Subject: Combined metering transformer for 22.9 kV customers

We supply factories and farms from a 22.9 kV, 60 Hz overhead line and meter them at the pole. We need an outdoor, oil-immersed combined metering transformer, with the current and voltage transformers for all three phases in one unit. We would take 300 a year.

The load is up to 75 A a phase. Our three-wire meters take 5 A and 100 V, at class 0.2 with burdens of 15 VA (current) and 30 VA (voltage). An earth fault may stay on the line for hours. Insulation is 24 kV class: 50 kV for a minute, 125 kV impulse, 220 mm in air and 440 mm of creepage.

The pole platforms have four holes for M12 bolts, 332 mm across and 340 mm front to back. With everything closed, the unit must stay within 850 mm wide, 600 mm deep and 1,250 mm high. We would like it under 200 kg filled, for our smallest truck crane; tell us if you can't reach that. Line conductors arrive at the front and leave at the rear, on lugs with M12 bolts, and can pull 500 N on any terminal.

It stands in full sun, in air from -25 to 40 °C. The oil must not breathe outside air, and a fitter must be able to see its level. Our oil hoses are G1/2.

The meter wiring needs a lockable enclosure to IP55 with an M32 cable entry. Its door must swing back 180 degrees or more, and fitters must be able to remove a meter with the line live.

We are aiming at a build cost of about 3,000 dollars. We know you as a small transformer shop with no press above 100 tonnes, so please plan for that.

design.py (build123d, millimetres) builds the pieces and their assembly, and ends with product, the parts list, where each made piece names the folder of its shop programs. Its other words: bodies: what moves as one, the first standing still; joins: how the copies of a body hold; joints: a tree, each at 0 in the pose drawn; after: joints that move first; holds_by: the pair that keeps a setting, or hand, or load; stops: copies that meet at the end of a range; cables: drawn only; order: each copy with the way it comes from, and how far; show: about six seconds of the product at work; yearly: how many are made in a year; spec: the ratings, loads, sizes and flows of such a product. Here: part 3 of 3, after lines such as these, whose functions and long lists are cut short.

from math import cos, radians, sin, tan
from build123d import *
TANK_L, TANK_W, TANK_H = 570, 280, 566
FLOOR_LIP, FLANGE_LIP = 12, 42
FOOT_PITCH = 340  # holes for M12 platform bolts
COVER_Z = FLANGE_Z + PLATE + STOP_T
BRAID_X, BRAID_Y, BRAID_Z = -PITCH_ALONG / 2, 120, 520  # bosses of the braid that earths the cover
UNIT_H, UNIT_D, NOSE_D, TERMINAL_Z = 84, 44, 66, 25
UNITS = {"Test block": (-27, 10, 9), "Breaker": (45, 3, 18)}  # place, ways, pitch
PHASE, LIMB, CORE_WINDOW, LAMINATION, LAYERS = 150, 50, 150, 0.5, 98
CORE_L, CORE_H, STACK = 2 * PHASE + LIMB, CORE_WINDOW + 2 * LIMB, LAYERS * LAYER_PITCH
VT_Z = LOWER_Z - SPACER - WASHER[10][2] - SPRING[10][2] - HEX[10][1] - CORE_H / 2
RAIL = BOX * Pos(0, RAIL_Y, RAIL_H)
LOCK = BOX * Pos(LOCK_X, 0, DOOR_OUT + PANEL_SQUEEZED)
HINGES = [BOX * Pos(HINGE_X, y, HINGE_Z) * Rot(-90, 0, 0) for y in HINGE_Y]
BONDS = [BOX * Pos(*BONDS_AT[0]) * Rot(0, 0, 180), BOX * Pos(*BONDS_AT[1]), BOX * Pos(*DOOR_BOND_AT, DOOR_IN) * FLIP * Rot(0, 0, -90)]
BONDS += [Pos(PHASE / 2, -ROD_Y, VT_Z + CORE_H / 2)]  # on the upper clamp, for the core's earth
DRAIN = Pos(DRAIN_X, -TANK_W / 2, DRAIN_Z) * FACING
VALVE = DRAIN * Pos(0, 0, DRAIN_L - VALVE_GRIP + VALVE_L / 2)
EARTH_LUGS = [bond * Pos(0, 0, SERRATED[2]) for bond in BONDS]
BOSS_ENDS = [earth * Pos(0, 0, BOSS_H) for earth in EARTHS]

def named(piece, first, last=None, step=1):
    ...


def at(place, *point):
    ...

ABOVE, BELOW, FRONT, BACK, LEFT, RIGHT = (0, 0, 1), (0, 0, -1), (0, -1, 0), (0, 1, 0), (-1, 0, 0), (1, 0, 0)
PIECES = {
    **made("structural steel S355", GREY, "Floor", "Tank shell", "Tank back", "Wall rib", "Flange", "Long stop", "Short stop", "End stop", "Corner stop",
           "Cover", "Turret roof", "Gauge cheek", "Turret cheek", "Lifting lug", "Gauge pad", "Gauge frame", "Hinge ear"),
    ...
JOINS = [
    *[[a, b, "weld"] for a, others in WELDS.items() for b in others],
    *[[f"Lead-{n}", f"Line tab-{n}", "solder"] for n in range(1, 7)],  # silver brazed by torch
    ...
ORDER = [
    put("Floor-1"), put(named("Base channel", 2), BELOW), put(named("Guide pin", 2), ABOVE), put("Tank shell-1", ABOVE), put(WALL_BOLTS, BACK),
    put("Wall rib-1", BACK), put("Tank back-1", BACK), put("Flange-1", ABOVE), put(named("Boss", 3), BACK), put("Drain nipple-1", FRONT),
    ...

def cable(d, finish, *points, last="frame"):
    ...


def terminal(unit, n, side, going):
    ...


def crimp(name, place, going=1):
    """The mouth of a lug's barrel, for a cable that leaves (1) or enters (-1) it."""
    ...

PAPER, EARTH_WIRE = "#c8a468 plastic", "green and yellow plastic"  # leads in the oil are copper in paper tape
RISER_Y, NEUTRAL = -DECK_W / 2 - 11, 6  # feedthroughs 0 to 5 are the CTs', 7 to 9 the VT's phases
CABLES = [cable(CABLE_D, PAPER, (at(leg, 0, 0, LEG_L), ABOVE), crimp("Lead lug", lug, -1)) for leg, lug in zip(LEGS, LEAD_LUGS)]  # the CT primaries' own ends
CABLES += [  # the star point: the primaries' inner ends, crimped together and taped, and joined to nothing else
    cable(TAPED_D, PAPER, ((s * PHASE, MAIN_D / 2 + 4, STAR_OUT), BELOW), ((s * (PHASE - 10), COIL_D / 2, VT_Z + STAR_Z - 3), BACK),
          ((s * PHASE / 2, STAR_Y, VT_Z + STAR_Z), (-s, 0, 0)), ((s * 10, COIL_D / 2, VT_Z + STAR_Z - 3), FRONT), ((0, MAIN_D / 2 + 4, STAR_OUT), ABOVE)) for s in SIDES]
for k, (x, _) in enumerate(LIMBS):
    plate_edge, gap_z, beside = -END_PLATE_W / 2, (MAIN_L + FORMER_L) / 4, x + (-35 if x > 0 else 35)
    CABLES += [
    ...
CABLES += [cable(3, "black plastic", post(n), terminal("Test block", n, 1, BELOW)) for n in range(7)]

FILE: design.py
CABLES += [
    # One end of each CT secondary and the VT's neutral are earthed, ahead of the test block's links
    *[cable(3, EARTH_WIRE, terminal("Test block", n, 1, ABOVE), terminal("Test block", m, 1, BELOW)) for n, m in ((1, 3), (3, 5), (5, NEUTRAL))],
    cable(3, EARTH_WIRE, terminal("Test block", 1, 1, ABOVE), *[(at(RAIL, -80, s * UNIT_H / 2, TERMINAL_Z), BELOW) for s in (1, -1)], crimp("Wire lug", EARTH_LUGS[0], -1)),
    cable(3, EARTH_WIRE, crimp("Wire lug", EARTH_LUGS[1]), (at(BONDS[1], 30, 16, 6), ABOVE), (at(BONDS[1], 22, 140, 90), FRONT),
          crimp("Wire lug", EARTH_LUGS[2], -1), last="door"),  # slack for the door's whole swing
    cable(3, "copper", ((PHASE / 2 + 40, 0, VT_Z + CORE_H / 2), ABOVE), crimp("Wire lug", EARTH_LUGS[3], -1)),  # the core's earth
    cable(7, "tin", crimp("Bond lug", BOSS_ENDS[3]), ((BRAID_X, TANK_W / 2 + FLANGE_LIP + 15, COVER_Z), BELOW), crimp("Bond lug", BOSS_ENDS[2], -1)),  # the cover's earth
]

DOOR_OPEN = 221  # it then lies against the tank's corner

product = {
    "name": "Three-phase combined metering transformer",
    "yearly": 300,
    "pieces": PIECES,
    "bodies": {"frame": [], "door": ["Door-1", "Door gasket-1", "Rating plate-1", "Lock body-1", "Lock seal-1", "Lock nut-1", *named("Hinge knuckle", 2),
                                     "Door earth stud-1", "Earth lock washer-3", "Wire lug-23", "Wire spring washer-23", "Earth nut-3"],
               "lock": ["Lock plug-1", "Lock cam-1", "Cam washer-1", "Cam spring washer-1", "Cam screw-1"], "ball": ["Drain lever-1"], "toggle": ["Breaker toggle-1"]},
    "joins": JOINS,
    "joints": [
        {"name": "door", "type": "hinge", "on": "frame", "moves": "door", "at": at(HINGES[0], 0, 0, 0), "axis": ABOVE, "range": [0, DOOR_OPEN], "after": {"lock": 90}},
        {"name": "lock", "type": "hinge", "on": "door", "moves": "lock", "at": at(LOCK, 0, 0, 0), "axis": FRONT, "range": [0, 90], "holds_by": ["Lock plug-1", "Lock body-1"]},
        {"name": "drain", "type": "hinge", "on": "frame", "moves": "ball", "at": at(VALVE, 0, 0, 0), "axis": ABOVE, "range": [0, 90], "holds_by": ["Drain lever-1", "Drain valve-1"]},
        {"name": "breaker", "type": "hinge", "on": "frame", "moves": "toggle", "at": at(RAIL, UNITS["Breaker"][0], 0, NOSE_D - 3), "axis": RIGHT, "range": [0, 60],
         "holds_by": ["Breaker toggle-1", "Breaker-1"]},
    ],
    "stops": [{"joint": "door", "at": 0, "between": ["Door gasket-1", "Box rim-1"]}, {"joint": "door", "at": DOOR_OPEN, "between": ["Rating plate-1", "Tank shell-1"]}],
    "cables": CABLES,
    "order": ORDER,
    "show": [{"move": {"lock": 90}, "seconds": 0.7}, {"move": {"door": 120}, "seconds": 1.6}, {"move": {"breaker": 60}, "seconds": 0.7},
             {"move": {"breaker": 0}, "seconds": 0.7}, {"move": {"door": 0}, "seconds": 1.6}, {"move": {"lock": 0}, "seconds": 0.7}],
    "spec": {  # the mass is without oil
        "size": [None, None, 1125], "grams": 142000, "volts": 22900, "ip": 55,
        "mates": [["Drain nipple-1", "G1/2"], ["Filler neck-1", "G1/2"], ["Relief socket-1", "G1/4"], ["Boss-1", "M10"], ["Base channel-1", f"holes {FOOT_PITCH}"]],
        "loads": [{"in": "Tank shell-1", "bar": 0.3}, *[{"on": "Line tab-3", "newtons": 500, "way": pull} for pull in (FRONT, RIGHT)],
                  *[{"on": lug, "newtons": 1050, "way": ABOVE} for lug in named("Lifting lug", 2)]],
        "flows": [{"of": "oil", "bar": 0.3, "in": at(DRAIN, 0, 0, 2), "out": at(VALVE, 0, 0, 14), "open": {"drain": 90}, "shut": {"drain": 0}, "bore": 12}],
    },
}
